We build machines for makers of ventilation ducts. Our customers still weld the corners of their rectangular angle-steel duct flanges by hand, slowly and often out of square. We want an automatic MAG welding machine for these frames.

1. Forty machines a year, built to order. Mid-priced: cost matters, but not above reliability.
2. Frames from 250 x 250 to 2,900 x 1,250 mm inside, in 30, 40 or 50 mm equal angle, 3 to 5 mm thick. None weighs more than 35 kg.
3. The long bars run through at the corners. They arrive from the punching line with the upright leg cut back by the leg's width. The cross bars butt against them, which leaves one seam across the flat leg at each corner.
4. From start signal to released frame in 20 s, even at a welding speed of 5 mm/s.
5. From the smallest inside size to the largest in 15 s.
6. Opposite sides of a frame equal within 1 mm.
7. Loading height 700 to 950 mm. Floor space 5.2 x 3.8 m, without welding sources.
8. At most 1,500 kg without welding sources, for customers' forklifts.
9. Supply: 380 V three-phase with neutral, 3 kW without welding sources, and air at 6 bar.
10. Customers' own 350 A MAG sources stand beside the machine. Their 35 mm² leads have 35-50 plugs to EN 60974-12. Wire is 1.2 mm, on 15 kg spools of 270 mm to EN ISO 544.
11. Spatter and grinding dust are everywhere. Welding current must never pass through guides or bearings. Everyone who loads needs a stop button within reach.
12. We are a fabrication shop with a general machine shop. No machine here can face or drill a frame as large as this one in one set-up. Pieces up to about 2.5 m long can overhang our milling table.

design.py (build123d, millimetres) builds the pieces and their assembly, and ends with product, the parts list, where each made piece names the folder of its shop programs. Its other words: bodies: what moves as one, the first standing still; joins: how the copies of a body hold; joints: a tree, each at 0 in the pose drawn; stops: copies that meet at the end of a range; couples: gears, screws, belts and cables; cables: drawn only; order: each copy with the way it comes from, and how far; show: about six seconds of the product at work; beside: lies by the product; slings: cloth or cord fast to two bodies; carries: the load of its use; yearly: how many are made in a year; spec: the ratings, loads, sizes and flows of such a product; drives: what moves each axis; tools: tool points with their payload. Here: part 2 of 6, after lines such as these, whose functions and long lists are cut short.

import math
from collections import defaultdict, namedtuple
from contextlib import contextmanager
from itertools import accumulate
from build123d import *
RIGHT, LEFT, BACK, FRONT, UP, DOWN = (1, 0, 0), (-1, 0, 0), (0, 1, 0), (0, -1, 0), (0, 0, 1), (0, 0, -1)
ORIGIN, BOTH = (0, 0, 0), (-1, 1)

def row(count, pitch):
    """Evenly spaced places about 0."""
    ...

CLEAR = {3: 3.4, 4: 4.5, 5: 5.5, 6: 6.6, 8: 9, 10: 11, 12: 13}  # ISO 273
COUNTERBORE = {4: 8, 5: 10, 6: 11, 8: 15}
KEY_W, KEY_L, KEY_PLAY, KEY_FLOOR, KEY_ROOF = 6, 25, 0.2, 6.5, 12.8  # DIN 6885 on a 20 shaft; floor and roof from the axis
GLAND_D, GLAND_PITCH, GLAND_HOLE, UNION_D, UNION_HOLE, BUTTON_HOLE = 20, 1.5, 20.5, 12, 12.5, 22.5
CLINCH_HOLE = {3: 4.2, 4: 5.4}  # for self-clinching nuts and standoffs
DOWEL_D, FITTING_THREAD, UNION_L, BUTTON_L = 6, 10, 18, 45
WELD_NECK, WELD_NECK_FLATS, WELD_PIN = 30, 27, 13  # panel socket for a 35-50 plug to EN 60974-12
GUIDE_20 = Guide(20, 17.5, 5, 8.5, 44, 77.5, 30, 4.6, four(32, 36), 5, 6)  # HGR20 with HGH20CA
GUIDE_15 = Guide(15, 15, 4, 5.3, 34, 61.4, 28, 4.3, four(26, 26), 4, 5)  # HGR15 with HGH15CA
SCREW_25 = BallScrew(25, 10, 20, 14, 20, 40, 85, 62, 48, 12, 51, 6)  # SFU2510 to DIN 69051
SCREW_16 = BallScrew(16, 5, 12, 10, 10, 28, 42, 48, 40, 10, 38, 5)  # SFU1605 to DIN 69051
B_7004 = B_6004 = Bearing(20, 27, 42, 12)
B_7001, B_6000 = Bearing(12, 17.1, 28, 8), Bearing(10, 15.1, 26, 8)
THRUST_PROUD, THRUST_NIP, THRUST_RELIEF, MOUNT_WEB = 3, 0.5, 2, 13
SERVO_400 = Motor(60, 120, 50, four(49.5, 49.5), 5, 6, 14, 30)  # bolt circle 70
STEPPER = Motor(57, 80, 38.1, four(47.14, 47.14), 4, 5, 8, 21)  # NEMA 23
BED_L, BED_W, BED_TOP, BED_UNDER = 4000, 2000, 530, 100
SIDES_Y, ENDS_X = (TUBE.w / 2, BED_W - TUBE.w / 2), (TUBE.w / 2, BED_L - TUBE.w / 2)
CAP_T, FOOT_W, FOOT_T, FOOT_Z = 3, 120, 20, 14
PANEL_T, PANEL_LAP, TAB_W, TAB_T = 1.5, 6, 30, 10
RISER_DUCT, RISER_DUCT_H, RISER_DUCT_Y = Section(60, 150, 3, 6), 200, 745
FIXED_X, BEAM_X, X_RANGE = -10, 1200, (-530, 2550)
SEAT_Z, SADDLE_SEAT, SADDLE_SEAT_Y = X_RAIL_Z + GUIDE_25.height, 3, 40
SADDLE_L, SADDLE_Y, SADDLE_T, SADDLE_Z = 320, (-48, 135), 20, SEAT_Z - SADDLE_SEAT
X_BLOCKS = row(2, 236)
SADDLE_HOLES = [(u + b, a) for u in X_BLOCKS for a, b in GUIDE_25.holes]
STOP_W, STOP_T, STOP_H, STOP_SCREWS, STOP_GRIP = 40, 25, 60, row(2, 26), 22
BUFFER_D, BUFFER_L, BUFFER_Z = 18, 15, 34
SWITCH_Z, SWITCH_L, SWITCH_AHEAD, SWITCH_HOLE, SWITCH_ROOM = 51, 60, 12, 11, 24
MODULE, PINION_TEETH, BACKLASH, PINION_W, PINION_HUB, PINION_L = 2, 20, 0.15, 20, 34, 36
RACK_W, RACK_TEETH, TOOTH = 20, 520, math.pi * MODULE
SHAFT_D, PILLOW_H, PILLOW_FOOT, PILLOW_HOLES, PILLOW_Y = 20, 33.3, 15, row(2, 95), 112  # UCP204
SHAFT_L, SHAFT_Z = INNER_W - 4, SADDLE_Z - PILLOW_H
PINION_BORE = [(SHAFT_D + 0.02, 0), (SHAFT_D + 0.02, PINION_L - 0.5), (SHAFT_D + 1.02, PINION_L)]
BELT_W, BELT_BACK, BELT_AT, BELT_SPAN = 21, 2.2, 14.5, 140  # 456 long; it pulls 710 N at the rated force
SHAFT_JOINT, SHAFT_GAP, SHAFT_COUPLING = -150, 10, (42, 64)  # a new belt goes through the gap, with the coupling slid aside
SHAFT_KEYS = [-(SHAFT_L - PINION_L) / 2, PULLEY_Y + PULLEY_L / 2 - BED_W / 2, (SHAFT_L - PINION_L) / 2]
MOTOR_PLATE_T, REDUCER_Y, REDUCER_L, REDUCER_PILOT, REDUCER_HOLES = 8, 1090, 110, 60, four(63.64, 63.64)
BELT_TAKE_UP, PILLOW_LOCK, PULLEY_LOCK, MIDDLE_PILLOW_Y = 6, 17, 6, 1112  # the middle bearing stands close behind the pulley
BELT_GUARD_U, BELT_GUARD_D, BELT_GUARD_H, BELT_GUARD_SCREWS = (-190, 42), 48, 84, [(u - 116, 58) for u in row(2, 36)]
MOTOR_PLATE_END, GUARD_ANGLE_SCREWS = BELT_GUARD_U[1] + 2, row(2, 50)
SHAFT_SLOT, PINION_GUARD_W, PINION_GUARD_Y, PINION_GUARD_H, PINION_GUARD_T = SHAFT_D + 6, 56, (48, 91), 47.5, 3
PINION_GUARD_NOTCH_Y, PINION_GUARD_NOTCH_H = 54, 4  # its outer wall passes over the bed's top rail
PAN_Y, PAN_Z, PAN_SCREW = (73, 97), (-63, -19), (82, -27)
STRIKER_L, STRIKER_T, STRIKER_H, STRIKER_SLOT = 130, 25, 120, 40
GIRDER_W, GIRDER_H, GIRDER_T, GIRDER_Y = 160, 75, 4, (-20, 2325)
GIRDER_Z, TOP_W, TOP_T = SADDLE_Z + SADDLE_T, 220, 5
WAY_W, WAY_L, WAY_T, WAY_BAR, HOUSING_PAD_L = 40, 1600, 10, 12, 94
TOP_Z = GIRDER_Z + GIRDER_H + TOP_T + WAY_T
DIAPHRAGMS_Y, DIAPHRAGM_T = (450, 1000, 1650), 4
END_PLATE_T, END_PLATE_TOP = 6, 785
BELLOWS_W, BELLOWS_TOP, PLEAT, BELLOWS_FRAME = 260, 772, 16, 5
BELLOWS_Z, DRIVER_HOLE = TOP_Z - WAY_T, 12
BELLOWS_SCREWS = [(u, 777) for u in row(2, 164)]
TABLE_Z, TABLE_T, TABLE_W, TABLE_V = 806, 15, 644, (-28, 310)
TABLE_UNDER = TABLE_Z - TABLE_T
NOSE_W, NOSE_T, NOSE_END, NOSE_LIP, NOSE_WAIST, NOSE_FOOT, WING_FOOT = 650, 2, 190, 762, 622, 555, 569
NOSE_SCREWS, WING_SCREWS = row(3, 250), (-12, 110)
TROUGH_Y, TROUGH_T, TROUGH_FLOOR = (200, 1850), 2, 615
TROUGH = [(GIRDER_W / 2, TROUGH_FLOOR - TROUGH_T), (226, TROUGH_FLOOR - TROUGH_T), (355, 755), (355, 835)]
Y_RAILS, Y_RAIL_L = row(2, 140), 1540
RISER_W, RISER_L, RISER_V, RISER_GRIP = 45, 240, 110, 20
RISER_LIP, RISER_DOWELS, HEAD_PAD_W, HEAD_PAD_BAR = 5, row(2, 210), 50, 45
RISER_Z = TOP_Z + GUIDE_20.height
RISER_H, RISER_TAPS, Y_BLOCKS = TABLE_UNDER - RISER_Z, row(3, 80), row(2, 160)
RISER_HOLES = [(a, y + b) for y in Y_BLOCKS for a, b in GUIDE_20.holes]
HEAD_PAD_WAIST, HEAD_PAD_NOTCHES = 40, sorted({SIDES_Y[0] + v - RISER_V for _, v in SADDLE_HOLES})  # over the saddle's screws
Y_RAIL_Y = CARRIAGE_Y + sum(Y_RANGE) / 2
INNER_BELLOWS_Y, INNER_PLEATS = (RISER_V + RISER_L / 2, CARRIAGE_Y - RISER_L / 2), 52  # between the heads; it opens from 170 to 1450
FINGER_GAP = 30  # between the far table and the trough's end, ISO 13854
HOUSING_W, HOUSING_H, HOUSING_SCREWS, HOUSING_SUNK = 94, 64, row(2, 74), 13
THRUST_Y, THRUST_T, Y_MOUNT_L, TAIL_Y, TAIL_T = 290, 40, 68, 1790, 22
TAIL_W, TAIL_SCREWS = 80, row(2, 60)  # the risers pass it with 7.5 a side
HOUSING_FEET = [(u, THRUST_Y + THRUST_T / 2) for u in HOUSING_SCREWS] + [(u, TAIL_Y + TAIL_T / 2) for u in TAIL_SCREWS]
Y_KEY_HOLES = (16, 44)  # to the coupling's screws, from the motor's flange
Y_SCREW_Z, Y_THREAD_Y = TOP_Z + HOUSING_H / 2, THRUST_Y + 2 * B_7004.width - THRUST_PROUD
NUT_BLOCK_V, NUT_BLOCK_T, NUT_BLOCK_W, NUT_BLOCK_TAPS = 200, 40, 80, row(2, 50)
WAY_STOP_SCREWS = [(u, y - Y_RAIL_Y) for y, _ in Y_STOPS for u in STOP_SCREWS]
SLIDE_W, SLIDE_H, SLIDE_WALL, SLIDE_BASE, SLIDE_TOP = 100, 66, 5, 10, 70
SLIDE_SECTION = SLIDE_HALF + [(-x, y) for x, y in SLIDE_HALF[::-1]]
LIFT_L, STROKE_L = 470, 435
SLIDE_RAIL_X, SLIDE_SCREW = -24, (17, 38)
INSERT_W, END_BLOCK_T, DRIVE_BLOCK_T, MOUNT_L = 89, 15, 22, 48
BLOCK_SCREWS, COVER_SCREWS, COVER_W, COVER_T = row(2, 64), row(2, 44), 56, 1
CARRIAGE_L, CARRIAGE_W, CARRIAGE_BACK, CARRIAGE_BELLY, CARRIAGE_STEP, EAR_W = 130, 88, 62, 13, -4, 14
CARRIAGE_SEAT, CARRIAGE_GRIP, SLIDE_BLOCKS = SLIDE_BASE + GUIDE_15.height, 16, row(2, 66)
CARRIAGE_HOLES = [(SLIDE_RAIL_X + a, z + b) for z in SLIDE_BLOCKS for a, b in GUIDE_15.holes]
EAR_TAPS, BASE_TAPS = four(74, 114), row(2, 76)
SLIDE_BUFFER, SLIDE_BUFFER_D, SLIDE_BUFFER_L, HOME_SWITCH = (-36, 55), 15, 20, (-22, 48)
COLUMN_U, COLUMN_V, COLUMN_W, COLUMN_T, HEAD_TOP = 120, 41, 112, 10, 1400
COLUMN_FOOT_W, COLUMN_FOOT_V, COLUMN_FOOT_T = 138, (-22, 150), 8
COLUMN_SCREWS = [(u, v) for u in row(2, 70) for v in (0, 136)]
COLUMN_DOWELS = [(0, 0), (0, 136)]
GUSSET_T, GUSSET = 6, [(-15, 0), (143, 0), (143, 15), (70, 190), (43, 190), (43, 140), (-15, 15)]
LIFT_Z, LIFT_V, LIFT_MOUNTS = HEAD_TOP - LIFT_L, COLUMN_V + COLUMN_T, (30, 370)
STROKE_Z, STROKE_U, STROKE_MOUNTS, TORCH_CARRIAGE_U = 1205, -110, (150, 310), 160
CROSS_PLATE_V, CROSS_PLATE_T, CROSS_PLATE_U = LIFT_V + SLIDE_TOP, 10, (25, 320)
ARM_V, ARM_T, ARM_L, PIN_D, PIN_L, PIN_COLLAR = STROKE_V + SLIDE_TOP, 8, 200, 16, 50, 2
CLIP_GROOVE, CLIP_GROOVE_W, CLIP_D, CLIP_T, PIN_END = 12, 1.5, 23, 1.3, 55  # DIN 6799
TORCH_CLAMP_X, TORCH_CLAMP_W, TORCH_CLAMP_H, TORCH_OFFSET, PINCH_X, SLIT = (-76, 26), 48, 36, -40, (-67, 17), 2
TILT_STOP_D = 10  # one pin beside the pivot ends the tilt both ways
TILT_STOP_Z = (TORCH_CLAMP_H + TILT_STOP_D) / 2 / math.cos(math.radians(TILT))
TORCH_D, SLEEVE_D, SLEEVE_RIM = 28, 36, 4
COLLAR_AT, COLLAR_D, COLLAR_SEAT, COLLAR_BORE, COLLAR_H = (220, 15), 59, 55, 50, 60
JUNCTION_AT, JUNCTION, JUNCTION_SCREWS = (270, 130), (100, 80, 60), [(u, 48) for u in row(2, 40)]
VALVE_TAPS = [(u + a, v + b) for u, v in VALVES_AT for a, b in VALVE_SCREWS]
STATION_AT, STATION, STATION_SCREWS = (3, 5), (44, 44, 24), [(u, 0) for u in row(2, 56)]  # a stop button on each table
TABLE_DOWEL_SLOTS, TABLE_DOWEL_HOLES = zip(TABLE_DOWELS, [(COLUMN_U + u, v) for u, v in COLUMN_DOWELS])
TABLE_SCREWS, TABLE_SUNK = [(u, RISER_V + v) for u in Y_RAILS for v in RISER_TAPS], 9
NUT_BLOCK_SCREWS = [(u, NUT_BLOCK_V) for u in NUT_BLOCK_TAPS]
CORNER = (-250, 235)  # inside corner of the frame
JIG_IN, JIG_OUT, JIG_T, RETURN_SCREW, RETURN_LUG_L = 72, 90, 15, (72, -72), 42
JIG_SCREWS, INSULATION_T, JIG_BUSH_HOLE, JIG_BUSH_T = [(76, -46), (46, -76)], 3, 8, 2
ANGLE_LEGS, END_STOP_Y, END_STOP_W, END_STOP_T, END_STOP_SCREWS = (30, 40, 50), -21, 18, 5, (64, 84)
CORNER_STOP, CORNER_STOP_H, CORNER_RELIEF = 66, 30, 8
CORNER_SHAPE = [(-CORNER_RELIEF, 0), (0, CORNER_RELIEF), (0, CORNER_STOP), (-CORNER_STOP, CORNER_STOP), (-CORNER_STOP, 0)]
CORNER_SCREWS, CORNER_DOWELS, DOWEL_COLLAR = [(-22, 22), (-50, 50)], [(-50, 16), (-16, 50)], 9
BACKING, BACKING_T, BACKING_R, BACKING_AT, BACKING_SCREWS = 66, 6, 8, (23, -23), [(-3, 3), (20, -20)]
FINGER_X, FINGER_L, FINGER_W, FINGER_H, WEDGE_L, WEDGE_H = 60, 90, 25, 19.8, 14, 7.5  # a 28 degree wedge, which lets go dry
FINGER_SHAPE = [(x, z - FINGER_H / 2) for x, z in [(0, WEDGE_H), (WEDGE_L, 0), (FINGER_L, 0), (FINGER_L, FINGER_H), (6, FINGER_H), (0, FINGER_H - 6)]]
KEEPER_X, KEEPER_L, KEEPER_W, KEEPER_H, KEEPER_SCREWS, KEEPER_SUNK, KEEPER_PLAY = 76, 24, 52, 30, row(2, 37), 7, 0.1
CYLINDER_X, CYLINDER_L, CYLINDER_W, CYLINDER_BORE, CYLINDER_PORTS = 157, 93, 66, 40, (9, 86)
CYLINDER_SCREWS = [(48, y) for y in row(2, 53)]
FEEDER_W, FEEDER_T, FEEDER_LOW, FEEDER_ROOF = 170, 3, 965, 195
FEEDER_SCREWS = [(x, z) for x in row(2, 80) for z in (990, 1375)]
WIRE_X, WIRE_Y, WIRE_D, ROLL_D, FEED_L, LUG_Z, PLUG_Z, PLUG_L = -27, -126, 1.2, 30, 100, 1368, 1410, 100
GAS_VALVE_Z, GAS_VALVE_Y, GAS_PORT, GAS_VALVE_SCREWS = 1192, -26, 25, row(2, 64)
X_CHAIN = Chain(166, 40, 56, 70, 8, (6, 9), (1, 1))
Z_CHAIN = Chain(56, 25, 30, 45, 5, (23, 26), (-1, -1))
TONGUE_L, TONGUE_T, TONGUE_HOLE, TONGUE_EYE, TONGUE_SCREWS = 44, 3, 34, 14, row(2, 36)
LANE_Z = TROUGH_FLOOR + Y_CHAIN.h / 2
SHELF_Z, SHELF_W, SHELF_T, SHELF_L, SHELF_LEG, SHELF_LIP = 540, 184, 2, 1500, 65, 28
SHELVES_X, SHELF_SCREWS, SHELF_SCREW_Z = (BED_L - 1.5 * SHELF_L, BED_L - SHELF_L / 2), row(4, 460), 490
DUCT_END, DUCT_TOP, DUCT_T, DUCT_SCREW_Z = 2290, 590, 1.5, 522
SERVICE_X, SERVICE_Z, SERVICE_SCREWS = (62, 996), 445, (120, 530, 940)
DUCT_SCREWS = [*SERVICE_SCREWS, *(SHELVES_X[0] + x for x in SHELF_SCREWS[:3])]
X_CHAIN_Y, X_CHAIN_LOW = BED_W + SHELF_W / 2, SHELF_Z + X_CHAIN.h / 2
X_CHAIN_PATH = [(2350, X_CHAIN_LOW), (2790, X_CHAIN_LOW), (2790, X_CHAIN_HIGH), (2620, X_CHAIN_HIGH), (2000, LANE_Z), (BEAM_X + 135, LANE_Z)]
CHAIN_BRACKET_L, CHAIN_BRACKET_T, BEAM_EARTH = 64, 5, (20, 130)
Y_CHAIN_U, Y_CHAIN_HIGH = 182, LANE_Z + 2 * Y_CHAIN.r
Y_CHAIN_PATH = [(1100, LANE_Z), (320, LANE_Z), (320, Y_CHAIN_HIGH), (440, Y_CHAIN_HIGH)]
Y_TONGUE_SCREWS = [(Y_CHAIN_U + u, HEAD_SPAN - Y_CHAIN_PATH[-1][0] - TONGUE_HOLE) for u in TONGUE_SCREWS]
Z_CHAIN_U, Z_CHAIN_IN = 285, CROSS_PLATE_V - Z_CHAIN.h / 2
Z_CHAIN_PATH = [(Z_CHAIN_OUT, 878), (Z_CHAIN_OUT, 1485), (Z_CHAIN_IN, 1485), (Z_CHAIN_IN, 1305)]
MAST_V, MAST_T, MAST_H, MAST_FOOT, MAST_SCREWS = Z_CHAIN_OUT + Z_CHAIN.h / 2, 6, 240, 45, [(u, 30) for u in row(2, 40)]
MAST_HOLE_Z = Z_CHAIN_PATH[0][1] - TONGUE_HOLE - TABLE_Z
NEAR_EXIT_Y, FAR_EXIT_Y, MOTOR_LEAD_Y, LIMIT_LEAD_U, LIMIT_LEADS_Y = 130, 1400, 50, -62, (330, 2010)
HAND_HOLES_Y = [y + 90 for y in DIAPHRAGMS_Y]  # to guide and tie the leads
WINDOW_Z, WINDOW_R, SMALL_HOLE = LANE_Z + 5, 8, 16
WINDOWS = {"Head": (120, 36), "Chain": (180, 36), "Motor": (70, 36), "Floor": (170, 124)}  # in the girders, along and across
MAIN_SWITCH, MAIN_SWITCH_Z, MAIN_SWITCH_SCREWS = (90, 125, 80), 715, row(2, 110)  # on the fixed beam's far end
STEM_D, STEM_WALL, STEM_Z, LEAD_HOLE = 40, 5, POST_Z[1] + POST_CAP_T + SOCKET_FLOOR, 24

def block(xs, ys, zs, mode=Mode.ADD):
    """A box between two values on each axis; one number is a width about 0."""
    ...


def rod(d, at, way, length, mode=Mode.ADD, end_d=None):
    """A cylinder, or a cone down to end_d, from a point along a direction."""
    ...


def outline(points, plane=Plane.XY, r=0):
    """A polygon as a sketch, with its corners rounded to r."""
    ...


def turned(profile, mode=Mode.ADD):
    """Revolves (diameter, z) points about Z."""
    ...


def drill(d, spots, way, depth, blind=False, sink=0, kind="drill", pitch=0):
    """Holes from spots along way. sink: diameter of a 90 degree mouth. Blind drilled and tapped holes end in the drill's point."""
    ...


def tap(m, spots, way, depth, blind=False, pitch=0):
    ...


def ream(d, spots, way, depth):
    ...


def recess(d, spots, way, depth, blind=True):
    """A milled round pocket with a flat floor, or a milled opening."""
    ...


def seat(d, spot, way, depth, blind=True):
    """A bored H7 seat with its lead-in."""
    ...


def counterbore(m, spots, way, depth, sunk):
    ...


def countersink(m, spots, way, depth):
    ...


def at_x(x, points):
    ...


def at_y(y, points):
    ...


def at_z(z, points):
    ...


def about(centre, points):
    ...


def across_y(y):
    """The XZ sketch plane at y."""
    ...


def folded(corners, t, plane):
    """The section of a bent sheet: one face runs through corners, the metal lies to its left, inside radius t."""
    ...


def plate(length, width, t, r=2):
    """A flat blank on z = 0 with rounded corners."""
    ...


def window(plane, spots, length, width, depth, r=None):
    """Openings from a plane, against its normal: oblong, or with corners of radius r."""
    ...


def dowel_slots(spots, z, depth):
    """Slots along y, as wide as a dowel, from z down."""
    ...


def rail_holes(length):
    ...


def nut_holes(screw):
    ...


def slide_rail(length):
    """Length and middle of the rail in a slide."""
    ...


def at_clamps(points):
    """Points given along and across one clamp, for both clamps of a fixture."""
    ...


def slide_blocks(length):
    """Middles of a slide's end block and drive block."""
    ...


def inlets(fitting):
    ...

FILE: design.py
def make_service_box():
    """A trough under the duct; its floor holds the weld sockets, which two flats keep from turning, the gas and air unions and the glands."""
    with BuildPart() as part:
        corners = [(0, SHELF_SCREW_Z + 20), (0, SERVICE_Z), (SHELF_W, SERVICE_Z), (SHELF_W, SHELF_Z)]
        extrude(folded(corners, SHELF_T, Plane.YZ.offset(SERVICE_X[0])), SERVICE_X[1] - SERVICE_X[0], dir=RIGHT)
        drill(CLEAR[6], [(x, 0, SHELF_SCREW_Z) for x in SERVICE_SCREWS], BACK, SHELF_T)
        drill(12, [(x, SHELF_W, SHELF_SCREW_Z) for x in SERVICE_SCREWS], FRONT, SHELF_T)  # for the key
        drill(CLINCH_HOLE[4], [(x, SHELF_W, DUCT_SCREW_Z) for x in SERVICE_SCREWS], FRONT, SHELF_T)
        with BuildSketch(mode=Mode.PRIVATE) as keyed:
            Circle(WELD_NECK / 2 + 0.25)
            Rectangle(WELD_NECK_FLATS + 0.5, 2 * WELD_NECK, mode=Mode.INTERSECT)
        with BuildSketch(Plane.XY.offset(SERVICE_Z)):
            with Locations(*about((0, -BED_W), inlets("Weld socket"))):
                add(keyed.sketch)
        extrude(amount=SHELF_T, mode=Mode.SUBTRACT)
        for fitting, d in (("Cable gland", GLAND_HOLE), ("Bulkhead union", UNION_HOLE)):
            drill(d, [(x, y - BED_W, SERVICE_Z) for x, y in inlets(fitting)], UP, SHELF_T)
    return part.part


def make_service_end():
    with BuildPart() as part:
        block(SHELF_T, (0, SHELF_W), (SERVICE_Z, SHELF_Z - SHELF_T))
        fillet(part.edges().filter_by(Axis.X), 2 * SHELF_T)
    return part.part


def make_hood(start, end):
    edge = SHELF_W + DUCT_T
    with BuildPart() as part:
        corners = [(edge, DUCT_SCREW_Z - 10), (edge, DUCT_TOP), (4, DUCT_TOP), (4, SHELF_Z)]
        extrude(folded(corners, DUCT_T, Plane.YZ.offset(start)), end - start, dir=RIGHT)
        drill(CLEAR[5], [(x, edge, DUCT_SCREW_Z) for x in DUCT_SCREWS if start < x < end], FRONT, DUCT_T)
    return part.part


def make_service_cover():
    return make_hood(*SERVICE_X)


def make_duct_cover():
    return make_hood(SERVICE_X[1] + 1, DUCT_END)


def make_stop_block():
    """Holds a buffer and a limit switch at an end of the Y travel; both face +y."""
    with BuildPart() as part:
        block(STOP_W, STOP_T, (0, STOP_H))
        counterbore(5, [(x, 0, STOP_H) for x in STOP_SCREWS], DOWN, STOP_H, STOP_H - STOP_GRIP)
        tap(6, [(0, STOP_T / 2, BUFFER_Z)], FRONT, STOP_T)
        tap(8, [(0, STOP_T / 2, SWITCH_Z)], FRONT, STOP_T, pitch=1)
    return part.part


# ================================================================ beams: x is u, y and z as on the bed
def girder_channel(outer):
    """A bent channel, with the two windows by which the heads' leads leave its outer wall, and a hand hole beside each diaphragm."""
    half, top = GIRDER_W / 2, GIRDER_Z + GIRDER_H
    section = folded([(-half, top), (-half, GIRDER_Z), (half, GIRDER_Z), (half, top)], GIRDER_T, across_y(GIRDER_Y[0]))
    extrude(section, GIRDER_Y[1] - GIRDER_Y[0], dir=BACK)
    window(outer, [(y, WINDOW_Z) for y in (NEAR_EXIT_Y, FAR_EXIT_Y, *HAND_HOLES_Y)], *WINDOWS["Head"], GIRDER_T, WINDOW_R)


def make_fixed_girder():
    """Its outer side is -x. The leads come up through its floor and from the riser duct."""
    with BuildPart() as part:
        girder_channel(Plane.YZ.offset(GIRDER_T - GIRDER_W / 2))
        window(Plane.XY.offset(GIRDER_Z + GIRDER_T), [(0, X_CHAIN_Y)], *WINDOWS["Floor"][::-1], GIRDER_T, WINDOW_R)
        drill(LEAD_HOLE, [(GIRDER_W / 2, RISER_DUCT_Y, LANE_Z)], LEFT, GIRDER_T)
    return part.part


def make_travelling_girder():
    """Its outer side is +x, where the main chain comes in; the X motor's lead leaves on the other."""
    outer = Plane.YZ.offset(GIRDER_W / 2)
    with BuildPart() as part:
        girder_channel(outer)
        window(outer, [(X_CHAIN_Y, WINDOW_Z)], *WINDOWS["Chain"], GIRDER_T, WINDOW_R)
        window(outer.offset(GIRDER_T - GIRDER_W), [(FAR_EXIT_Y, WINDOW_Z)], *WINDOWS["Motor"], GIRDER_T, WINDOW_R)
    return part.part


def make_diaphragm():
    half, height = GIRDER_W / 2 - GIRDER_T, GIRDER_H - GIRDER_T
    with BuildPart() as part:
        arch = [(half, 8), (half, height), (-half, height), (-half, 8), (6 - half, 8), (6 - half, 48), (half - 6, 48), (half - 6, 8)]
        extrude(outline(arch, r=2), DIAPHRAGM_T, dir=UP)
    return part.part


def make_top_plate():
    """Closes the girder, and is wider where the bellows slide on it. It has holes for the pads' taps to run out, and for a driver."""
    covered = [(u, y + v) for y in SIDES_Y for u, v in SADDLE_HOLES if abs(u) < TOP_W / 2]
    covered += about((GIRDER_W / 2, X_CHAIN_Y), [BEAM_EARTH]) + [(X_CHAIN_PATH[-1][0] - BEAM_X - TONGUE_HOLE, X_CHAIN_Y + y) for y in TONGUE_SCREWS]
    under_ways = [spot for u in Y_RAILS for spot in about((u, Y_RAIL_Y), [(0, y) for y in rail_holes(Y_RAIL_L)] + WAY_STOP_SCREWS)]
    with BuildPart() as part:
        block(TOP_W, GIRDER_Y, (-TOP_T, 0))
        block(BELLOWS_W + 4, (INNER_BELLOWS_Y[0], GIRDER_Y[1]), (-TOP_T, 0))
        drill(LEAD_HOLE, [(0, MOTOR_LEAD_Y, 0)], DOWN, TOP_T)
        drill(SMALL_HOLE, [(s * LIMIT_LEAD_U, y, 0) for s in BOTH for y in LIMIT_LEADS_Y], DOWN, TOP_T)
        drill(CLEAR[6], at_z(0, under_ways), DOWN, TOP_T)
        drill(CLEAR[10], at_z(0, HOUSING_FEET), DOWN, TOP_T)
        drill(DRIVER_HOLE, at_z(0, covered), DOWN, TOP_T)
    return part.part


def make_way_pad():
    """Carries a Y rail and both its stops. The seats are milled and tapped on the welded beam; the rail is pushed against the shoulder."""
    with BuildPart() as part:
        block(WAY_W, WAY_L, (-WAY_T, 0))
        block((-WAY_W / 2, -GUIDE_20.w / 2), Y_RAIL_L - 2, (0, WAY_BAR - WAY_T))
        tap(GUIDE_20.screw, [(0, y, 0) for y in rail_holes(Y_RAIL_L)] + at_z(0, WAY_STOP_SCREWS), DOWN, WAY_T)
    return part.part


def make_housing_pad(screws):
    """Carries a housing of the Y screw; milled level with the rails' seats on the welded beam."""
    with BuildPart() as part:
        block(HOUSING_PAD_L, WAY_W, (-WAY_T, 0))
        tap(8, [(u, 0, 0) for u in screws], DOWN, WAY_T)
    return part.part


def make_thrust_pad():
    return make_housing_pad(HOUSING_SCREWS)


def make_tail_pad():
    return make_housing_pad(TAIL_SCREWS)


def make_saddle_blank():
    with BuildPart() as part:
        block(SADDLE_L, SADDLE_Y, (0, SADDLE_T))
    return part.part


def make_saddle():
    """y = 0 on the X rail, +y toward the middle of the bed. The blocks' seat is milled and drilled on the welded beam."""
    with BuildPart() as part:
        add(make_saddle_blank())
        block(SADDLE_L, (SADDLE_Y[0], SADDLE_SEAT_Y), (0, SADDLE_SEAT), Mode.SUBTRACT)
        drill(CLEAR[8], at_z(SADDLE_SEAT, SADDLE_HOLES), UP, SADDLE_T - SADDLE_SEAT)
        ream(DOWEL_D, [(X_BLOCKS[1], 0, SADDLE_SEAT)], UP, SADDLE_T - SADDLE_SEAT)
        dowel_slots([(X_BLOCKS[0], 0)], SADDLE_T, SADDLE_T)  # the fixed beam has a dowel in one saddle's hole and in the other's slot
        tap(10, [(u, PILLOW_Y, SADDLE_T) for u in PILLOW_HOLES], DOWN, SADDLE_T)
        for s in BOTH:
            tap(5, [(s * SADDLE_L / 2, y, SADDLE_T / 2) for y in WING_SCREWS], (-s, 0, 0), 14, blind=True)
    return part.part


def make_pillow_pad():
    with BuildPart() as part:
        block(130, 40, (0, SADDLE_T))
        tap(10, [(u, 0, SADDLE_T) for u in PILLOW_HOLES], DOWN, SADDLE_T)
    return part.part


def make_striker():
    """Hangs from the travelling girder astride the cross shaft. Its edges meet the X buffers, and its flank passes the limit switches."""
    with BuildPart() as part:
        block(STRIKER_L, STRIKER_T, (-STRIKER_H, 0))
        window(across_y(-STRIKER_T / 2), [(0, -STRIKER_H)], STRIKER_SLOT, 2 * (STRIKER_H + SHAFT_Z - GIRDER_Z) + STRIKER_SLOT, STRIKER_T, 15)
    return part.part


def make_pinion_guard():
    """Hangs from a saddle round three sides of its pinion. Its legs reach to less than 4 over the rack's tips; its outer wall is cut back."""
    half, (outer, inner) = PINION_GUARD_W / 2, PINION_GUARD_Y
    with BuildPart() as part:
        extrude(folded([(half, inner), (half, outer), (-half, outer), (-half, inner)], PINION_GUARD_T, Plane.XY), PINION_GUARD_H, dir=DOWN)
        block(SADDLE_L, (0, PINION_GUARD_NOTCH_Y), (-PINION_GUARD_H, PINION_GUARD_NOTCH_H - PINION_GUARD_H), Mode.SUBTRACT)
        for s in BOTH:
            tap(4, at_x(s * (half + PINION_GUARD_T), [PAN_SCREW]), (-s, 0, 0), PINION_GUARD_T)
    return part.part


def make_pinion_pan():
    """Closes the guard from below, between the rack and the pillow block."""
    half, (floor, rim) = PINION_GUARD_W / 2 + PINION_GUARD_T, PAN_Z
    with BuildPart() as part:
        extrude(folded([(half, rim), (half, floor), (-half, floor), (-half, rim)], PANEL_T, across_y(PAN_Y[0])), PAN_Y[1] - PAN_Y[0], dir=BACK)
        for s in BOTH:
            drill(CLEAR[4], at_x(s * half, [PAN_SCREW]), (s, 0, 0), PANEL_T)
    return part.part


def make_motor_plate():
    """Slotted, so that the reducer moves out to tension the belt; it is also the back of the belt guard. x is u; the shafts are at y = 0."""
    notch, low, slot, (start, end) = GIRDER_Z - SHAFT_Z, -48, SHAFT_SLOT / 2, (BELT_GUARD_U[0], MOTOR_PLATE_END)
    shape = [(start, low), (-slot, low), (-slot, slot), (slot, slot), (slot, low), (end, low), (end, notch),
             (-GIRDER_W / 2, notch), (-GIRDER_W / 2, notch + 60), (-100, notch + 60), (start, 45)]
    with BuildPart() as part:
        extrude(outline(shape, r=2), MOTOR_PLATE_T, dir=UP)
        top = Plane.XY.offset(MOTOR_PLATE_T)
        window(top, [(-BELT_SPAN, 0)], REDUCER_PILOT + 0.6 + BELT_TAKE_UP, REDUCER_PILOT + 0.6, MOTOR_PLATE_T)
        window(top, about((-BELT_SPAN, 0), REDUCER_HOLES), CLEAR[6] + BELT_TAKE_UP, CLEAR[6], MOTOR_PLATE_T)
        tap(5, at_z(MOTOR_PLATE_T, BELT_GUARD_SCREWS), DOWN, MOTOR_PLATE_T)
        tap(4, [(end, y, MOTOR_PLATE_T / 2) for y in GUARD_ANGLE_SCREWS], LEFT, 12, blind=True)
    return part.part


def make_belt_guard():
    """Slides over both pulleys, with a slot for the cross shaft; y = 0 on the motor plate."""
    (start, end), high, front, slot = BELT_GUARD_U, BELT_GUARD_H / 2, -BELT_GUARD_D, SHAFT_SLOT
    top = high + 28
    with BuildPart() as part:
        corners = [(-2, -high), (front, -high), (front, high), (0, high), (0, top)]
        extrude(folded(corners, PANEL_T, Plane.YZ.offset(start)), end - start, dir=RIGHT)
        block((-GIRDER_W / 2 - 4, end), (-5, 0), (0, top), Mode.SUBTRACT)
        window(Plane.XZ.offset(BELT_GUARD_D + PANEL_T), [(end, 0)], 2 * end + slot, slot, PANEL_T)
        drill(CLEAR[5], at_y(0, BELT_GUARD_SCREWS), FRONT, PANEL_T)
    return part.part


def make_belt_guard_end():
    with BuildPart() as part:
        plate(BELT_GUARD_D + PANEL_T, BELT_GUARD_H + 2 * PANEL_T, CAP_T)
    return part.part


def make_belt_guard_angle():
    """Closes the guard's other end and its slot. It screws to the motor plate's edge, and comes off for a new belt."""
    end, front = MOTOR_PLATE_END, -BELT_GUARD_D - PANEL_T - 1
    with BuildPart() as part:
        extrude(folded([(end, MOTOR_PLATE_T + 1.5), (end, front), (SHAFT_SLOT / 2, front)], CAP_T, Plane.XY), BELT_GUARD_H / 2, both=True)
        drill(CLEAR[4], [(end, MOTOR_PLATE_T / 2, z) for z in GUARD_ANGLE_SCREWS], RIGHT, CAP_T)
    return part.part


def make_chain_bracket():
    with BuildPart() as part:
        block((0, CHAIN_BRACKET_L), (-X_CHAIN.w / 2, BEAM_EARTH[1] + 12), (-CHAIN_BRACKET_T, 0))
        fillet(part.edges().filter_by(Axis.Z).group_by(Axis.X)[-1], 8)
        tap(5, at_z(0, [BEAM_EARTH]), DOWN, CHAIN_BRACKET_T)
        tap(4, [(X_CHAIN_PATH[-1][0] - TONGUE_HOLE - BEAM_X - GIRDER_W / 2, y, 0) for y in TONGUE_SCREWS], DOWN, CHAIN_BRACKET_T)
    return part.part


def make_beam_end_plate():
    with BuildPart() as part:
        side = [(GIRDER_W / 2 + 6, GIRDER_Z - 2), (BELLOWS_W / 2 + 4, BELLOWS_Z - 6), (BELLOWS_W / 2 + 4, END_PLATE_TOP)]
        extrude(outline(side + [(-u, z) for u, z in side[::-1]], Plane.XZ, 5), END_PLATE_T, dir=BACK)
        tap(5, at_y(0, BELLOWS_SCREWS + [(u, MAIN_SWITCH_Z) for u in MAIN_SWITCH_SCREWS]), BACK, END_PLATE_T)
    return part.part


def make_head_pad():
    """Stands under a riser of the near head where the far head has its guide blocks; milled to their height and width on the welded beam."""
    foot = BELLOWS_Z - RISER_Z
    with BuildPart() as part:
        block(HEAD_PAD_W, RISER_L, (foot, -RISER_LIP - 1))
        block(GUIDE_20.block_w, RISER_L, (-RISER_LIP - 1, 0))
        tap(GUIDE_20.tap, at_z(0, RISER_HOLES), DOWN, 12, blind=True)
        for s in BOTH:
            for y in HEAD_PAD_NOTCHES:
                block((s * HEAD_PAD_WAIST / 2, s * HEAD_PAD_W / 2), (y - DRIVER_HOLE / 2, y + DRIVER_HOLE / 2), (foot, 0), Mode.SUBTRACT)
    return part.part


def make_trough():
    anchor = Y_CHAIN_PATH[0][0] + TONGUE_HOLE - sum(TROUGH_Y) / 2
    with BuildPart() as part:
        extrude(folded(TROUGH, TROUGH_T, Plane.XZ), (TROUGH_Y[1] - TROUGH_Y[0]) / 2, both=True)
        drill(CLINCH_HOLE[4], [(Y_CHAIN_U + u, s * anchor, TROUGH_FLOOR) for u in TONGUE_SCREWS for s in BOTH], DOWN, TROUGH_T)
    return part.part


def make_trough_end():
    with BuildPart() as part:
        rim, top = TROUGH[-1][0], TABLE_UNDER - FINGER_GAP
        inner = [(rim, top), (rim - 25, top), (BELLOWS_W / 2 + 10, TOP_Z - 20), (GIRDER_W / 2, TOP_Z - 20)]
        extrude(outline(TROUGH[:-1] + inner, Plane.XZ, 2), TROUGH_T / 2, both=True)
    return part.part


def make_nose_plate():
    waist = SADDLE_L / 2 + NOSE_T
    side = [(waist, NOSE_FOOT), (waist, NOSE_WAIST), (NOSE_W / 2, NOSE_LIP), (NOSE_W / 2, TABLE_Z)]
    with BuildPart() as part:
        extrude(outline(side + [(-u, z) for u, z in side[::-1]], Plane.XZ, 2), NOSE_T, dir=FRONT)
        drill(CLEAR[5], [(u, 0, TABLE_Z - TABLE_T / 2) for u in NOSE_SCREWS], FRONT, NOSE_T)
    return part.part


def make_nose_wing(hand):
    waist = SADDLE_L / 2 + NOSE_T
    corners = [(hand * u, z) for u, z in [(waist, WING_FOOT), (waist, NOSE_WAIST), (NOSE_W / 2, NOSE_LIP), (NOSE_W / 2, TABLE_Z)]][::hand]
    with BuildPart() as part:
        extrude(folded(corners, NOSE_T, across_y(TABLE_V[0])), NOSE_END - TABLE_V[0], dir=BACK)
        drill(CLEAR[6], [(hand * waist, SIDES_Y[0] + y, SADDLE_Z + SADDLE_T / 2) for y in WING_SCREWS], (-hand, 0, 0), NOSE_T)
    return part.part


def make_right_nose_wing():
    return make_nose_wing(1)


def make_left_nose_wing():
    return make_nose_wing(-1)


# ================================================================ X drive
def make_cross_shaft(start, end):
    """Ground bar along Z, its keyways in line on +x; z = 0 over the middle of the bed."""
    with BuildPart() as part:
        rod(SHAFT_D, (0, 0, start), UP, end - start)
        keys = [(0, z) for z in SHAFT_KEYS if start < z < end]
        window(Plane.YZ.offset(SHAFT_D / 2), keys, KEY_W, KEY_L + KEY_PLAY, SHAFT_D / 2 - KEY_FLOOR)
    return part.part


def make_near_cross_shaft():
    return make_cross_shaft(-SHAFT_L / 2, SHAFT_JOINT - SHAFT_GAP / 2)


def make_far_cross_shaft():
    return make_cross_shaft(SHAFT_JOINT + SHAFT_GAP / 2, SHAFT_L / 2)


def make_pinion():
    pitch_r = MODULE * PINION_TEETH / 2
    base_r, tip_r, root_r = pitch_r * math.cos(math.radians(20)), pitch_r + MODULE, pitch_r - 1.25 * MODULE

    def involute(r):
        return math.tan(angle := math.acos(min(base_r / r, 1))) - angle

    def flank(r, tooth, side):
        half = (TOOTH / 2 - BACKLASH) / (2 * pitch_r) + involute(pitch_r) - involute(r)
        angle = 2 * math.pi * tooth / PINION_TEETH + side * half
        return r * math.cos(angle), r * math.sin(angle)

    radii = [base_r + (tip_r - base_r) * k / 4 for k in range(5)]
    with BuildPart() as part:
        with BuildSketch():
            with BuildLine():
                for k in range(PINION_TEETH):
                    for side in BOTH:
                        Line(flank(root_r, k, side), flank(base_r, k, side))
                        Spline(*(flank(r, k, side) for r in radii))
                    ThreePointArc(*(flank(tip_r, k, side) for side in (-1, 0, 1)))
                    ThreePointArc(flank(root_r, k, 1), flank(root_r, k + 0.5, 0), flank(root_r, k + 1, -1))
            make_face()
        extrude(amount=PINION_W, dir=UP)
        rod(PINION_HUB, (0, 0, PINION_W), UP, PINION_L - PINION_W)
        turned([(0, 0), *PINION_BORE, (0, PINION_L)], Mode.SUBTRACT)
        block((0, KEY_ROOF), KEY_W, (0, PINION_L), Mode.SUBTRACT)
        tap(5, [(0, PINION_HUB / 2, (PINION_W + PINION_L) / 2)], FRONT, 9)
    return part.part


# ================================================================ Y drive: the screw's axis is Z, +y is up
def make_thrust_housing():
    with BuildPart() as part:
        block(HOUSING_W, HOUSING_H, (0, THRUST_T))
        recess(B_7004.outside - 6, [ORIGIN], UP, 2 * B_7004.width - THRUST_PROUD + THRUST_RELIEF)
        recess(SCREW_25.d + 1, [ORIGIN], UP, THRUST_T, blind=False)  # a gap seal round the screw
        seat(B_7004.outside, ORIGIN, UP, 2 * B_7004.width - THRUST_PROUD)
        tap(SERVO_400.screw, at_z(0, SERVO_400.holes), UP, 21, blind=True)
        counterbore(8, [(x, HOUSING_H / 2, THRUST_T / 2) for x in HOUSING_SCREWS], FRONT, HOUSING_H, HOUSING_SUNK)
    return part.part


def make_tail_housing():
    with BuildPart() as part:
        block(TAIL_W, HOUSING_H, (0, TAIL_T))
        recess(B_6004.outside - 6, [ORIGIN], UP, TAIL_T, blind=False)
        seat(B_6004.outside, ORIGIN, UP, B_6004.width + 1)  # the bearing floats
        counterbore(8, [(x, HOUSING_H / 2, TAIL_T / 2) for x in TAIL_SCREWS], FRONT, HOUSING_H, HOUSING_SUNK)
    return part.part


def make_servo_mount():
    """Centres the motor, houses the coupling and clamps the outer rings of the thrust pair."""
    length = Y_MOUNT_L - THRUST_NIP
    with BuildPart() as part:
        block(HOUSING_H, HOUSING_H - 1, (0, length))
        recess(B_7004.outside - 6, [(0, 0, length)], DOWN, MOUNT_WEB, blind=False)
        seat(B_7004.outside, (0, 0, length), DOWN, THRUST_PROUD - THRUST_NIP)
        recess(SERVO_400.pilot - 4, [ORIGIN], UP, length - MOUNT_WEB)
        seat(SERVO_400.pilot, ORIGIN, UP, 4)
        drill(CLEAR[SERVO_400.screw], at_z(0, SERVO_400.holes), UP, length)
        drill(12, [(0, (HOUSING_H - 1) / 2, z) for z in Y_KEY_HOLES], FRONT, 12)
    return part.part


def make_nut_block():
    top = TABLE_UNDER - Y_SCREW_Z
    with BuildPart() as part:
        block(NUT_BLOCK_W, (-27, top), (0, NUT_BLOCK_T))
        seat(SCREW_25.nut_d, ORIGIN, UP, NUT_BLOCK_T, blind=False)
        tap(SCREW_25.screw, at_z(0, nut_holes(SCREW_25)), UP, 18, blind=True)
        tap(8, [(x, top, NUT_BLOCK_T / 2) for x in NUT_BLOCK_TAPS], FRONT, 22, blind=True)
    return part.part

def make_riser():
    """Its lip bears on the side of the guide blocks or head pad; the outer one of a head is dowelled to the table."""
    side = GUIDE_20.block_w / 2
    with BuildPart() as part:
        block((-RISER_W / 2, side + RISER_LIP), RISER_L, (0, RISER_H))
        block((side, side + RISER_LIP), RISER_L, (-RISER_LIP, 0))
        drill(CLEAR[GUIDE_20.tap], at_z(0, RISER_HOLES), UP, RISER_GRIP)
        drill(COUNTERBORE[GUIDE_20.tap], at_z(RISER_H, RISER_HOLES), DOWN, RISER_H - RISER_GRIP, blind=True, kind="counterbore")
        tap(8, [(0, y, RISER_H) for y in RISER_TAPS], DOWN, 22, blind=True)
        drill(DOWEL_D, [(0, y, RISER_H) for y in RISER_DOWELS], DOWN, 12, blind=True, sink=DOWEL_D + 0.8, kind="ream")
        for s in BOTH:
            tap(5, [(u - rail, s * RISER_L / 2, z - RISER_Z) for (u, z), rail in zip(BELLOWS_SCREWS, Y_RAILS)], (0, -s, 0), 12, blind=True)
            drill(SWITCH_HOLE, [(0, s * RISER_L / 2, SWITCH_Z - GUIDE_20.height)], (0, -s, 0), SWITCH_ROOM, blind=True)
    return part.part


# ================================================================ head: x is u, y is v
def make_table_blank(hand):
    with BuildPart() as part:
        block(TABLE_W, TABLE_V, (-TABLE_T, 0))
        drill(COLLAR_SEAT, [(hand * COLLAR_AT[0], COLLAR_AT[1], 0)], DOWN, TABLE_T)
    return part.part


def make_head_table(hand):
    def spots(points, z=0):
        return [(hand * u, v, z) for u, v in points]

    with BuildPart() as part:
        add(make_table_blank(hand))
        drill(10, [(0, THRUST_Y - Y_MOUNT_L + Y_KEY_HOLES[0], 0)], DOWN, TABLE_T)  # to free the width motor with the head in place
        counterbore(8, spots(TABLE_SCREWS + NUT_BLOCK_SCREWS), DOWN, TABLE_T, TABLE_SUNK)
        tap(8, spots(about((COLUMN_U, 0), COLUMN_SCREWS)), DOWN, TABLE_T)
        ream(DOWEL_D, spots([*TABLE_DOWEL_HOLES, *about(CORNER, CORNER_DOWELS)]), DOWN, TABLE_T)
        dowel_slots([(hand * u, v) for u, v in TABLE_DOWEL_SLOTS], 0, TABLE_T)
        tap(6, spots(about(CORNER, JIG_SCREWS + CORNER_SCREWS + at_clamps(about((CYLINDER_X, 0), CYLINDER_SCREWS)))), DOWN, TABLE_T)
        tap(6, spots(about((Z_CHAIN_U, MAST_V), MAST_SCREWS)), DOWN, TABLE_T)
        tap(4, spots(about(JUNCTION_AT, JUNCTION_SCREWS) + about(STATION_AT, STATION_SCREWS) + VALVE_TAPS), DOWN, TABLE_T)
        tap(4, spots(Y_TONGUE_SCREWS, -TABLE_T), UP, 11, blind=True)
        tap(5, [(u, TABLE_V[0], -TABLE_T / 2) for u in NOSE_SCREWS], BACK, 14, blind=True)
    return part.part


def make_right_table():
    return make_head_table(1)


def make_left_table():
    return make_head_table(-1)


def make_cable_collar():
    spigot = COLLAR_SEAT - 0.3
    with BuildPart() as part:
        turned([(COLLAR_BORE, -10), (spigot - 1, -10), (spigot, -9.5), (spigot, 0), (COLLAR_D, 0), (COLLAR_D, COLLAR_H - 1),
                (COLLAR_D - 2, COLLAR_H), (COLLAR_BORE + 3, COLLAR_H), (COLLAR_BORE, COLLAR_H - 1.5)])
    return part.part


def make_column_foot():
    with BuildPart() as part:
        block(COLUMN_FOOT_W, COLUMN_FOOT_V, (0, COLUMN_FOOT_T))
        fillet(part.edges().filter_by(Axis.Z), 4)
        drill(CLEAR[8], at_z(COLUMN_FOOT_T, COLUMN_SCREWS), DOWN, COLUMN_FOOT_T)
        ream(DOWEL_D, at_z(COLUMN_FOOT_T, COLUMN_DOWELS), DOWN, COLUMN_FOOT_T)
    return part.part


def make_column_web():
    """The lift slide screws to its front, the feeder to its back."""
    with BuildPart() as part:
        block(COLUMN_W, (0, COLUMN_T), (TABLE_Z + COLUMN_FOOT_T, HEAD_TOP - 5))
        countersink(6, [(x, 0, LIFT_Z + z) for x in BASE_TAPS for z in LIFT_MOUNTS], BACK, COLUMN_T)
        tap(6, at_y(0, FEEDER_SCREWS), BACK, COLUMN_T)
        drill(CLEAR[6], [(x, 0, GAS_VALVE_Z) for x in GAS_VALVE_SCREWS], BACK, COLUMN_T)  # room for the tips of the gas valve's screws
    return part.part


def make_column_gusset():
    with BuildPart() as part:
        extrude(outline(GUSSET, Plane.YZ, 2), GUSSET_T / 2, both=True)
    return part.part


def make_chain_mast():
    """Backs the standing run of the lift chain."""
    with BuildPart() as part:
        extrude(folded([(0, MAST_H), (0, 0), (MAST_FOOT, 0)], MAST_T, Plane.YZ), Z_CHAIN.w / 2 + 2, both=True)
        drill(CLEAR[6], at_z(MAST_T, MAST_SCREWS), DOWN, MAST_T)
        drill(SMALL_HOLE, [(0, 0, MAST_HOLE_Z)], BACK, MAST_T)
        tap(4, [(x, 0, MAST_HOLE_Z) for x in TONGUE_SCREWS], BACK, MAST_T)
    return part.part


def make_cross_plate():
    """Joins the stroke slide to the lift carriage, and carries the moving end of the lift chain. z is up."""
    (inner, outer), low, ear = CROSS_PLATE_U, -CARRIAGE_L / 2, Z_CHAIN_PATH[-1][1] - STROKE_Z
    ear_u = Z_CHAIN_U - Z_CHAIN.w / 2 - 2
    with BuildPart() as part:
        shape = [(inner, low), (outer, low), (outer, ear - 10), (ear_u, ear - 10), (ear_u, -low), (inner, -low)]
        extrude(outline(shape, Plane.XZ, 5), CROSS_PLATE_T / 2, both=True)
        face = -CROSS_PLATE_T / 2
        drill(CLEAR[5], at_y(face, about((COLUMN_U, 0), EAR_TAPS)), BACK, CROSS_PLATE_T)
        drill(CLEAR[6], [(STROKE_U + u, face, z) for u in STROKE_MOUNTS for z in BASE_TAPS], BACK, CROSS_PLATE_T)
        tap(4, [(Z_CHAIN_U + u, face, ear - TONGUE_HOLE) for u in TONGUE_SCREWS], BACK, CROSS_PLATE_T)
    return part.part


# ================================================================ lift and stroke slides
def make_slide_body(length, mounts):
    rail_l, rail_z = slide_rail(length)
    with BuildPart() as part:
        extrude(outline(SLIDE_SECTION), length, dir=UP)
        tap(GUIDE_15.screw, [(SLIDE_RAIL_X, 0, rail_z + z) for z in rail_holes(rail_l)], BACK, SLIDE_BASE)
        tap(6, [(x, 0, z) for x in BASE_TAPS for z in mounts], BACK, SLIDE_BASE)
        countersink(5, [(x, 0, z) for x in BLOCK_SCREWS for z in slide_blocks(length)], BACK, SLIDE_BASE)
    return part.part


def make_lift_body():
    return make_slide_body(LIFT_L, LIFT_MOUNTS)


def make_stroke_body():
    return make_slide_body(STROKE_L, STROKE_MOUNTS)


def make_slide_cover(length):
    with BuildPart() as part:
        block(COVER_W, (0, COVER_T), (0, length - 1))
        fillet(part.edges().filter_by(Axis.Y), 2)
        drill(CLEAR[4], [(x, 0, z) for x in COVER_SCREWS for z in slide_blocks(length)], BACK, COVER_T)
    return part.part


def make_lift_cover():
    return make_slide_cover(LIFT_L)


def make_stroke_cover():
    return make_slide_cover(STROKE_L)


def slide_bulkhead(t):
    """A block that fills the slide's channel, tapped for the base and the cover."""
    block(INSERT_W, (SLIDE_BASE, SLIDE_H), (0, t))
    tap(5, [(x, SLIDE_BASE, t / 2) for x in BLOCK_SCREWS], BACK, 14, blind=True)
    tap(4, [(x, SLIDE_H, t / 2) for x in COVER_SCREWS], FRONT, 10, blind=True)


def make_end_block():
    with BuildPart() as part:
        slide_bulkhead(END_BLOCK_T)
        tap(4, at_z(END_BLOCK_T, [SLIDE_BUFFER]), DOWN, END_BLOCK_T)
        recess(B_6000.outside - 6, at_z(END_BLOCK_T, [SLIDE_SCREW]), DOWN, B_6000.width + 3)
        seat(B_6000.outside, (*SLIDE_SCREW, END_BLOCK_T), DOWN, B_6000.width + 1)  # the bearing floats
    return part.part


def make_drive_block():
    with BuildPart() as part:
        slide_bulkhead(DRIVE_BLOCK_T)
        tap(4, at_z(0, [SLIDE_BUFFER]), UP, 12, blind=True)
        recess(B_7001.outside - 4, at_z(DRIVE_BLOCK_T, [SLIDE_SCREW]), DOWN, 2 * B_7001.width - THRUST_PROUD + THRUST_RELIEF)
        drill(SCREW_16.d + 1, at_z(DRIVE_BLOCK_T, [SLIDE_SCREW]), DOWN, DRIVE_BLOCK_T)  # a gap seal round the screw
        seat(B_7001.outside, (*SLIDE_SCREW, DRIVE_BLOCK_T), DOWN, 2 * B_7001.width - THRUST_PROUD)
        tap(STEPPER.screw, at_z(DRIVE_BLOCK_T, about(SLIDE_SCREW, STEPPER.holes)), DOWN, 14, blind=True)
        tap(8, at_z(DRIVE_BLOCK_T, [HOME_SWITCH]), DOWN, DRIVE_BLOCK_T, pitch=1)
    return part.part


def make_stepper_mount():
    """Centres the motor, houses the coupling and clamps the outer rings of the thrust pair."""
    with BuildPart() as part:
        block(INSERT_W, (SLIDE_BASE + 0.3, SLIDE_H - 0.3), (THRUST_NIP, MOUNT_L))
        recess(B_7001.outside - 4, at_z(THRUST_NIP, [SLIDE_SCREW]), UP, MOUNT_WEB, blind=False)
        seat(B_7001.outside, (*SLIDE_SCREW, THRUST_NIP), UP, THRUST_PROUD - THRUST_NIP)
        recess(32, at_z(MOUNT_L, [SLIDE_SCREW]), DOWN, MOUNT_L - THRUST_NIP - MOUNT_WEB)
        seat(STEPPER.pilot, (*SLIDE_SCREW, MOUNT_L), DOWN, 3)
        drill(CLEAR[STEPPER.screw], at_z(MOUNT_L, about(SLIDE_SCREW, STEPPER.holes)), DOWN, MOUNT_L - THRUST_NIP)
        drill(10, at_z(MOUNT_L, [HOME_SWITCH]), DOWN, MOUNT_L - THRUST_NIP)
        drill(8, [(SLIDE_SCREW[0], SLIDE_H - 0.3, z) for z in (19, 39)], FRONT, 14)  # to the coupling's screws
    return part.part


def make_carriage():
    """Sits on two guide blocks beside the ball nut; two ears rise past the cover."""
    half, end = CARRIAGE_W / 2, CARRIAGE_L / 2
    with BuildPart() as part:
        block(CARRIAGE_W, (CARRIAGE_BELLY, SLIDE_TOP), CARRIAGE_L)
        block(CARRIAGE_W - 2 * EAR_W, (CARRIAGE_BACK, SLIDE_TOP), CARRIAGE_L, Mode.SUBTRACT)
        block((-half, CARRIAGE_STEP), (CARRIAGE_BELLY, CARRIAGE_SEAT), CARRIAGE_L, Mode.SUBTRACT)
        counterbore(GUIDE_15.tap, at_y(SLIDE_TOP, CARRIAGE_HOLES), FRONT, SLIDE_TOP - CARRIAGE_SEAT, SLIDE_TOP - CARRIAGE_SEAT - CARRIAGE_GRIP)
        tap(5, at_y(SLIDE_TOP, EAR_TAPS), FRONT, 16, blind=True)
        drill(SWITCH_HOLE, at_z(end, [HOME_SWITCH]), DOWN, SWITCH_ROOM, blind=True)
        drill(SCREW_16.d + 4, at_z(end, [SLIDE_SCREW]), DOWN, CARRIAGE_L)
        seat(SCREW_16.nut_d, (*SLIDE_SCREW, end), DOWN, SCREW_16.nut_l - SCREW_16.flange_t + 1)
        tap(SCREW_16.screw, at_z(end, about(SLIDE_SCREW, nut_holes(SCREW_16))), DOWN, 14, blind=True)
    return part.part


# ================================================================ torch mount
def make_torch_arm():
    """x = 0 at the stroke carriage's middle; the tilt pin is welded into its tip."""
    end, edge, tip = CARRIAGE_L / 2, CARRIAGE_W / 2, -ARM_L - 20
    with BuildPart() as part:
        extrude(outline([(end, edge), (tip, edge), (tip, -18), (-end, -edge), (end, -edge)], Plane.XZ, 6), ARM_T, dir=BACK)
        window(Plane.XZ, [(x, 0) for x in row(2, 52)], 34, 44, ARM_T)
        drill(CLEAR[5], [(x, ARM_T, z) for z, x in EAR_TAPS], FRONT, ARM_T)
        ream(PIN_D, [(-ARM_L, ARM_T, 0)], FRONT, ARM_T)
        ream(TILT_STOP_D, [(-ARM_L, ARM_T, TILT_STOP_Z)], FRONT, ARM_T)
    return part.part


def make_tilt_pin():
    """Its collar sets it square on the arm; its spigot ends short of the arm's back, to leave room for the weld."""
    free, foot = PIN_D - 0.05, 3 - ARM_T
    with BuildPart() as part:
        turned([(0, foot), (free - 2, foot), (free, foot + 1), (free, 0), (21, 0), (21, PIN_COLLAR), (free, PIN_COLLAR),
                (free, PIN_L), (CLIP_GROOVE, PIN_L), (CLIP_GROOVE, PIN_L + CLIP_GROOVE_W), (free, PIN_L + CLIP_GROOVE_W),
                (free, PIN_END - 1), (free - 2, PIN_END), (0, PIN_END)])
    return part.part


def make_torch_clamp():
    """A cross clamp: one slit pinches the tilt pin (along Y), the other the torch in its sleeve (along Z)."""
    side, top = TORCH_CLAMP_W / 2, TORCH_CLAMP_H / 2
    with BuildPart() as part:
        block(TORCH_CLAMP_X, TORCH_CLAMP_W, TORCH_CLAMP_H)
        seat(SLEEVE_D, (TORCH_OFFSET, 0, top), DOWN, TORCH_CLAMP_H, blind=False)
        ream(PIN_D, [(0, -side, 0)], BACK, TORCH_CLAMP_W)
        block((TORCH_CLAMP_X[0], TORCH_OFFSET), SLIT, TORCH_CLAMP_H, Mode.SUBTRACT)
        block((0, TORCH_CLAMP_X[1]), TORCH_CLAMP_W, SLIT, Mode.SUBTRACT)
        drill(CLEAR[6], [(PINCH_X[0], side, 0)], FRONT, side - SLIT / 2)
        tap(6, [(PINCH_X[0], -side, 0)], BACK, side - SLIT / 2)
        drill(CLEAR[6], [(PINCH_X[1], 0, top)], DOWN, top - SLIT / 2)
        tap(6, [(PINCH_X[1], 0, -top)], UP, top - SLIT / 2)
    return part.part


def make_torch_sleeve():
    outside = SLEEVE_D - 0.04
    with BuildPart() as part:
        turned([(TORCH_D, -TORCH_CLAMP_H), (outside - 1, -TORCH_CLAMP_H), (outside, 0.5 - TORCH_CLAMP_H), (outside, 0), (SLEEVE_D + 6, 0),
                (SLEEVE_D + 6, SLEEVE_RIM), (TORCH_D + 1, SLEEVE_RIM), (TORCH_D, SLEEVE_RIM - 0.5)])
        block((0, SLEEVE_D), SLIT, (-TORCH_CLAMP_H, SLEEVE_RIM), Mode.SUBTRACT)
    return part.part


# ================================================================ corner fixture
def make_jig_plate():
    with BuildPart() as part:
        block((-JIG_IN, JIG_OUT), (-JIG_OUT, JIG_IN), (0, JIG_T))
        window(Plane.XY.offset(JIG_T), [BACKING_AT], BACKING, BACKING, BACKING_T, BACKING_R)
        drill(JIG_BUSH_HOLE, at_z(JIG_T, JIG_SCREWS + CORNER_SCREWS), DOWN, JIG_T)
        tap(8, at_z(JIG_T, [RETURN_SCREW]), DOWN, JIG_T)
        tap(5, [spot for x in END_STOP_SCREWS for spot in at_z(JIG_T, [(x, END_STOP_Y), (-END_STOP_Y, -x)])], DOWN, JIG_T)  # for either hand
        ream(DOWEL_D, at_z(JIG_T, CORNER_DOWELS), DOWN, JIG_T)
        tap(6, at_z(JIG_T, at_clamps([(KEEPER_X, y) for y in KEEPER_SCREWS])), DOWN, JIG_T)
        tap(4, at_z(JIG_T - BACKING_T, about(BACKING_AT, BACKING_SCREWS)), DOWN, JIG_T - BACKING_T)
    return part.part


def make_jig_pad():
    """Insulates the jig plate, and with it the welding return, from the table."""
    with BuildPart() as part:
        block((-JIG_IN, JIG_OUT + 4), (-JIG_OUT - 4, JIG_IN), (-INSULATION_T, 0))
        drill(CLEAR[6], at_z(0, CORNER_SCREWS + JIG_SCREWS), DOWN, INSULATION_T)
        drill(DOWEL_COLLAR + 1, at_z(0, CORNER_DOWELS), DOWN, INSULATION_T)
    return part.part


def make_cylinder_pad():
    """Insulates a cylinder, which its finger joins to the work."""
    with BuildPart() as part:
        block((-4, CYLINDER_L + 4), CYLINDER_W, (-INSULATION_T, 0))
        drill(CLEAR[6], at_z(0, CYLINDER_SCREWS), DOWN, INSULATION_T)
    return part.part


def make_end_stop():
    """Locates a long bar lengthwise. It has a pair of holes for each size of angle, and is drawn set for the smallest."""
    holes = sorted({x - leg for x in END_STOP_SCREWS for leg in ANGLE_LEGS})
    with BuildPart() as part:
        block((0, holes[-1] + 10), END_STOP_W, (0, END_STOP_T))
        fillet(part.edges().filter_by(Axis.Z), 2)
        drill(CLEAR[5], [(x, 0, END_STOP_T) for x in holes], DOWN, END_STOP_T)
    return part.part


def make_backing_insert():
    with BuildPart() as part:
        plate(BACKING - 0.4, BACKING - 0.4, BACKING_T, BACKING_R)
        countersink(4, at_z(BACKING_T, BACKING_SCREWS), DOWN, BACKING_T)
    return part.part


def make_corner_stop():
    """The upright legs of both angles bear on its two ground faces; the corner is cut back from the weld."""
    with BuildPart() as part:
        extrude(outline(CORNER_SHAPE), CORNER_STOP_H, dir=UP)
        drill(JIG_BUSH_HOLE, at_z(CORNER_STOP_H, CORNER_SCREWS), DOWN, CORNER_STOP_H)
        ream(DOWEL_D, at_z(CORNER_STOP_H, CORNER_DOWELS), DOWN, CORNER_STOP_H)
    return part.part


def make_clamp_finger():
    """Its wedge rides up on the angle's flat leg, 3 to 5 thick, and presses it in and down."""
    with BuildPart() as part:
        extrude(outline(FINGER_SHAPE, Plane.XZ), FINGER_W / 2, both=True)
        tap(10, [(FINGER_L, 0, 0)], LEFT, 22, blind=True)
    return part.part


def make_finger_keeper():
    with BuildPart() as part:
        block(KEEPER_L, KEEPER_W, (0, KEEPER_H))
        block(KEEPER_L, FINGER_W + 2 * KEEPER_PLAY, (0, FINGER_H + 2 * KEEPER_PLAY), Mode.SUBTRACT)
        counterbore(6, [(0, y, KEEPER_H) for y in KEEPER_SCREWS], DOWN, KEEPER_H, KEEPER_SUNK)
    return part.part


# ================================================================ wire feeder
def make_feeder_tray():
    with BuildPart() as part:
        extrude(folded([(0, FEEDER_LOW), (0, HEAD_TOP), (-FEEDER_ROOF, HEAD_TOP)], FEEDER_T, Plane.YZ), FEEDER_W / 2, both=True)
        drill(CLEAR[6], at_y(0, FEEDER_SCREWS), FRONT, FEEDER_T)
        window(Plane.XY.offset(HEAD_TOP), [(WIRE_X, WIRE_Y)], 44, 50, FEEDER_T)  # air round the live torch socket
        tap(3, [(x, 0, GAS_VALVE_Z) for x in GAS_VALVE_SCREWS], FRONT, FEEDER_T)
    return part.part
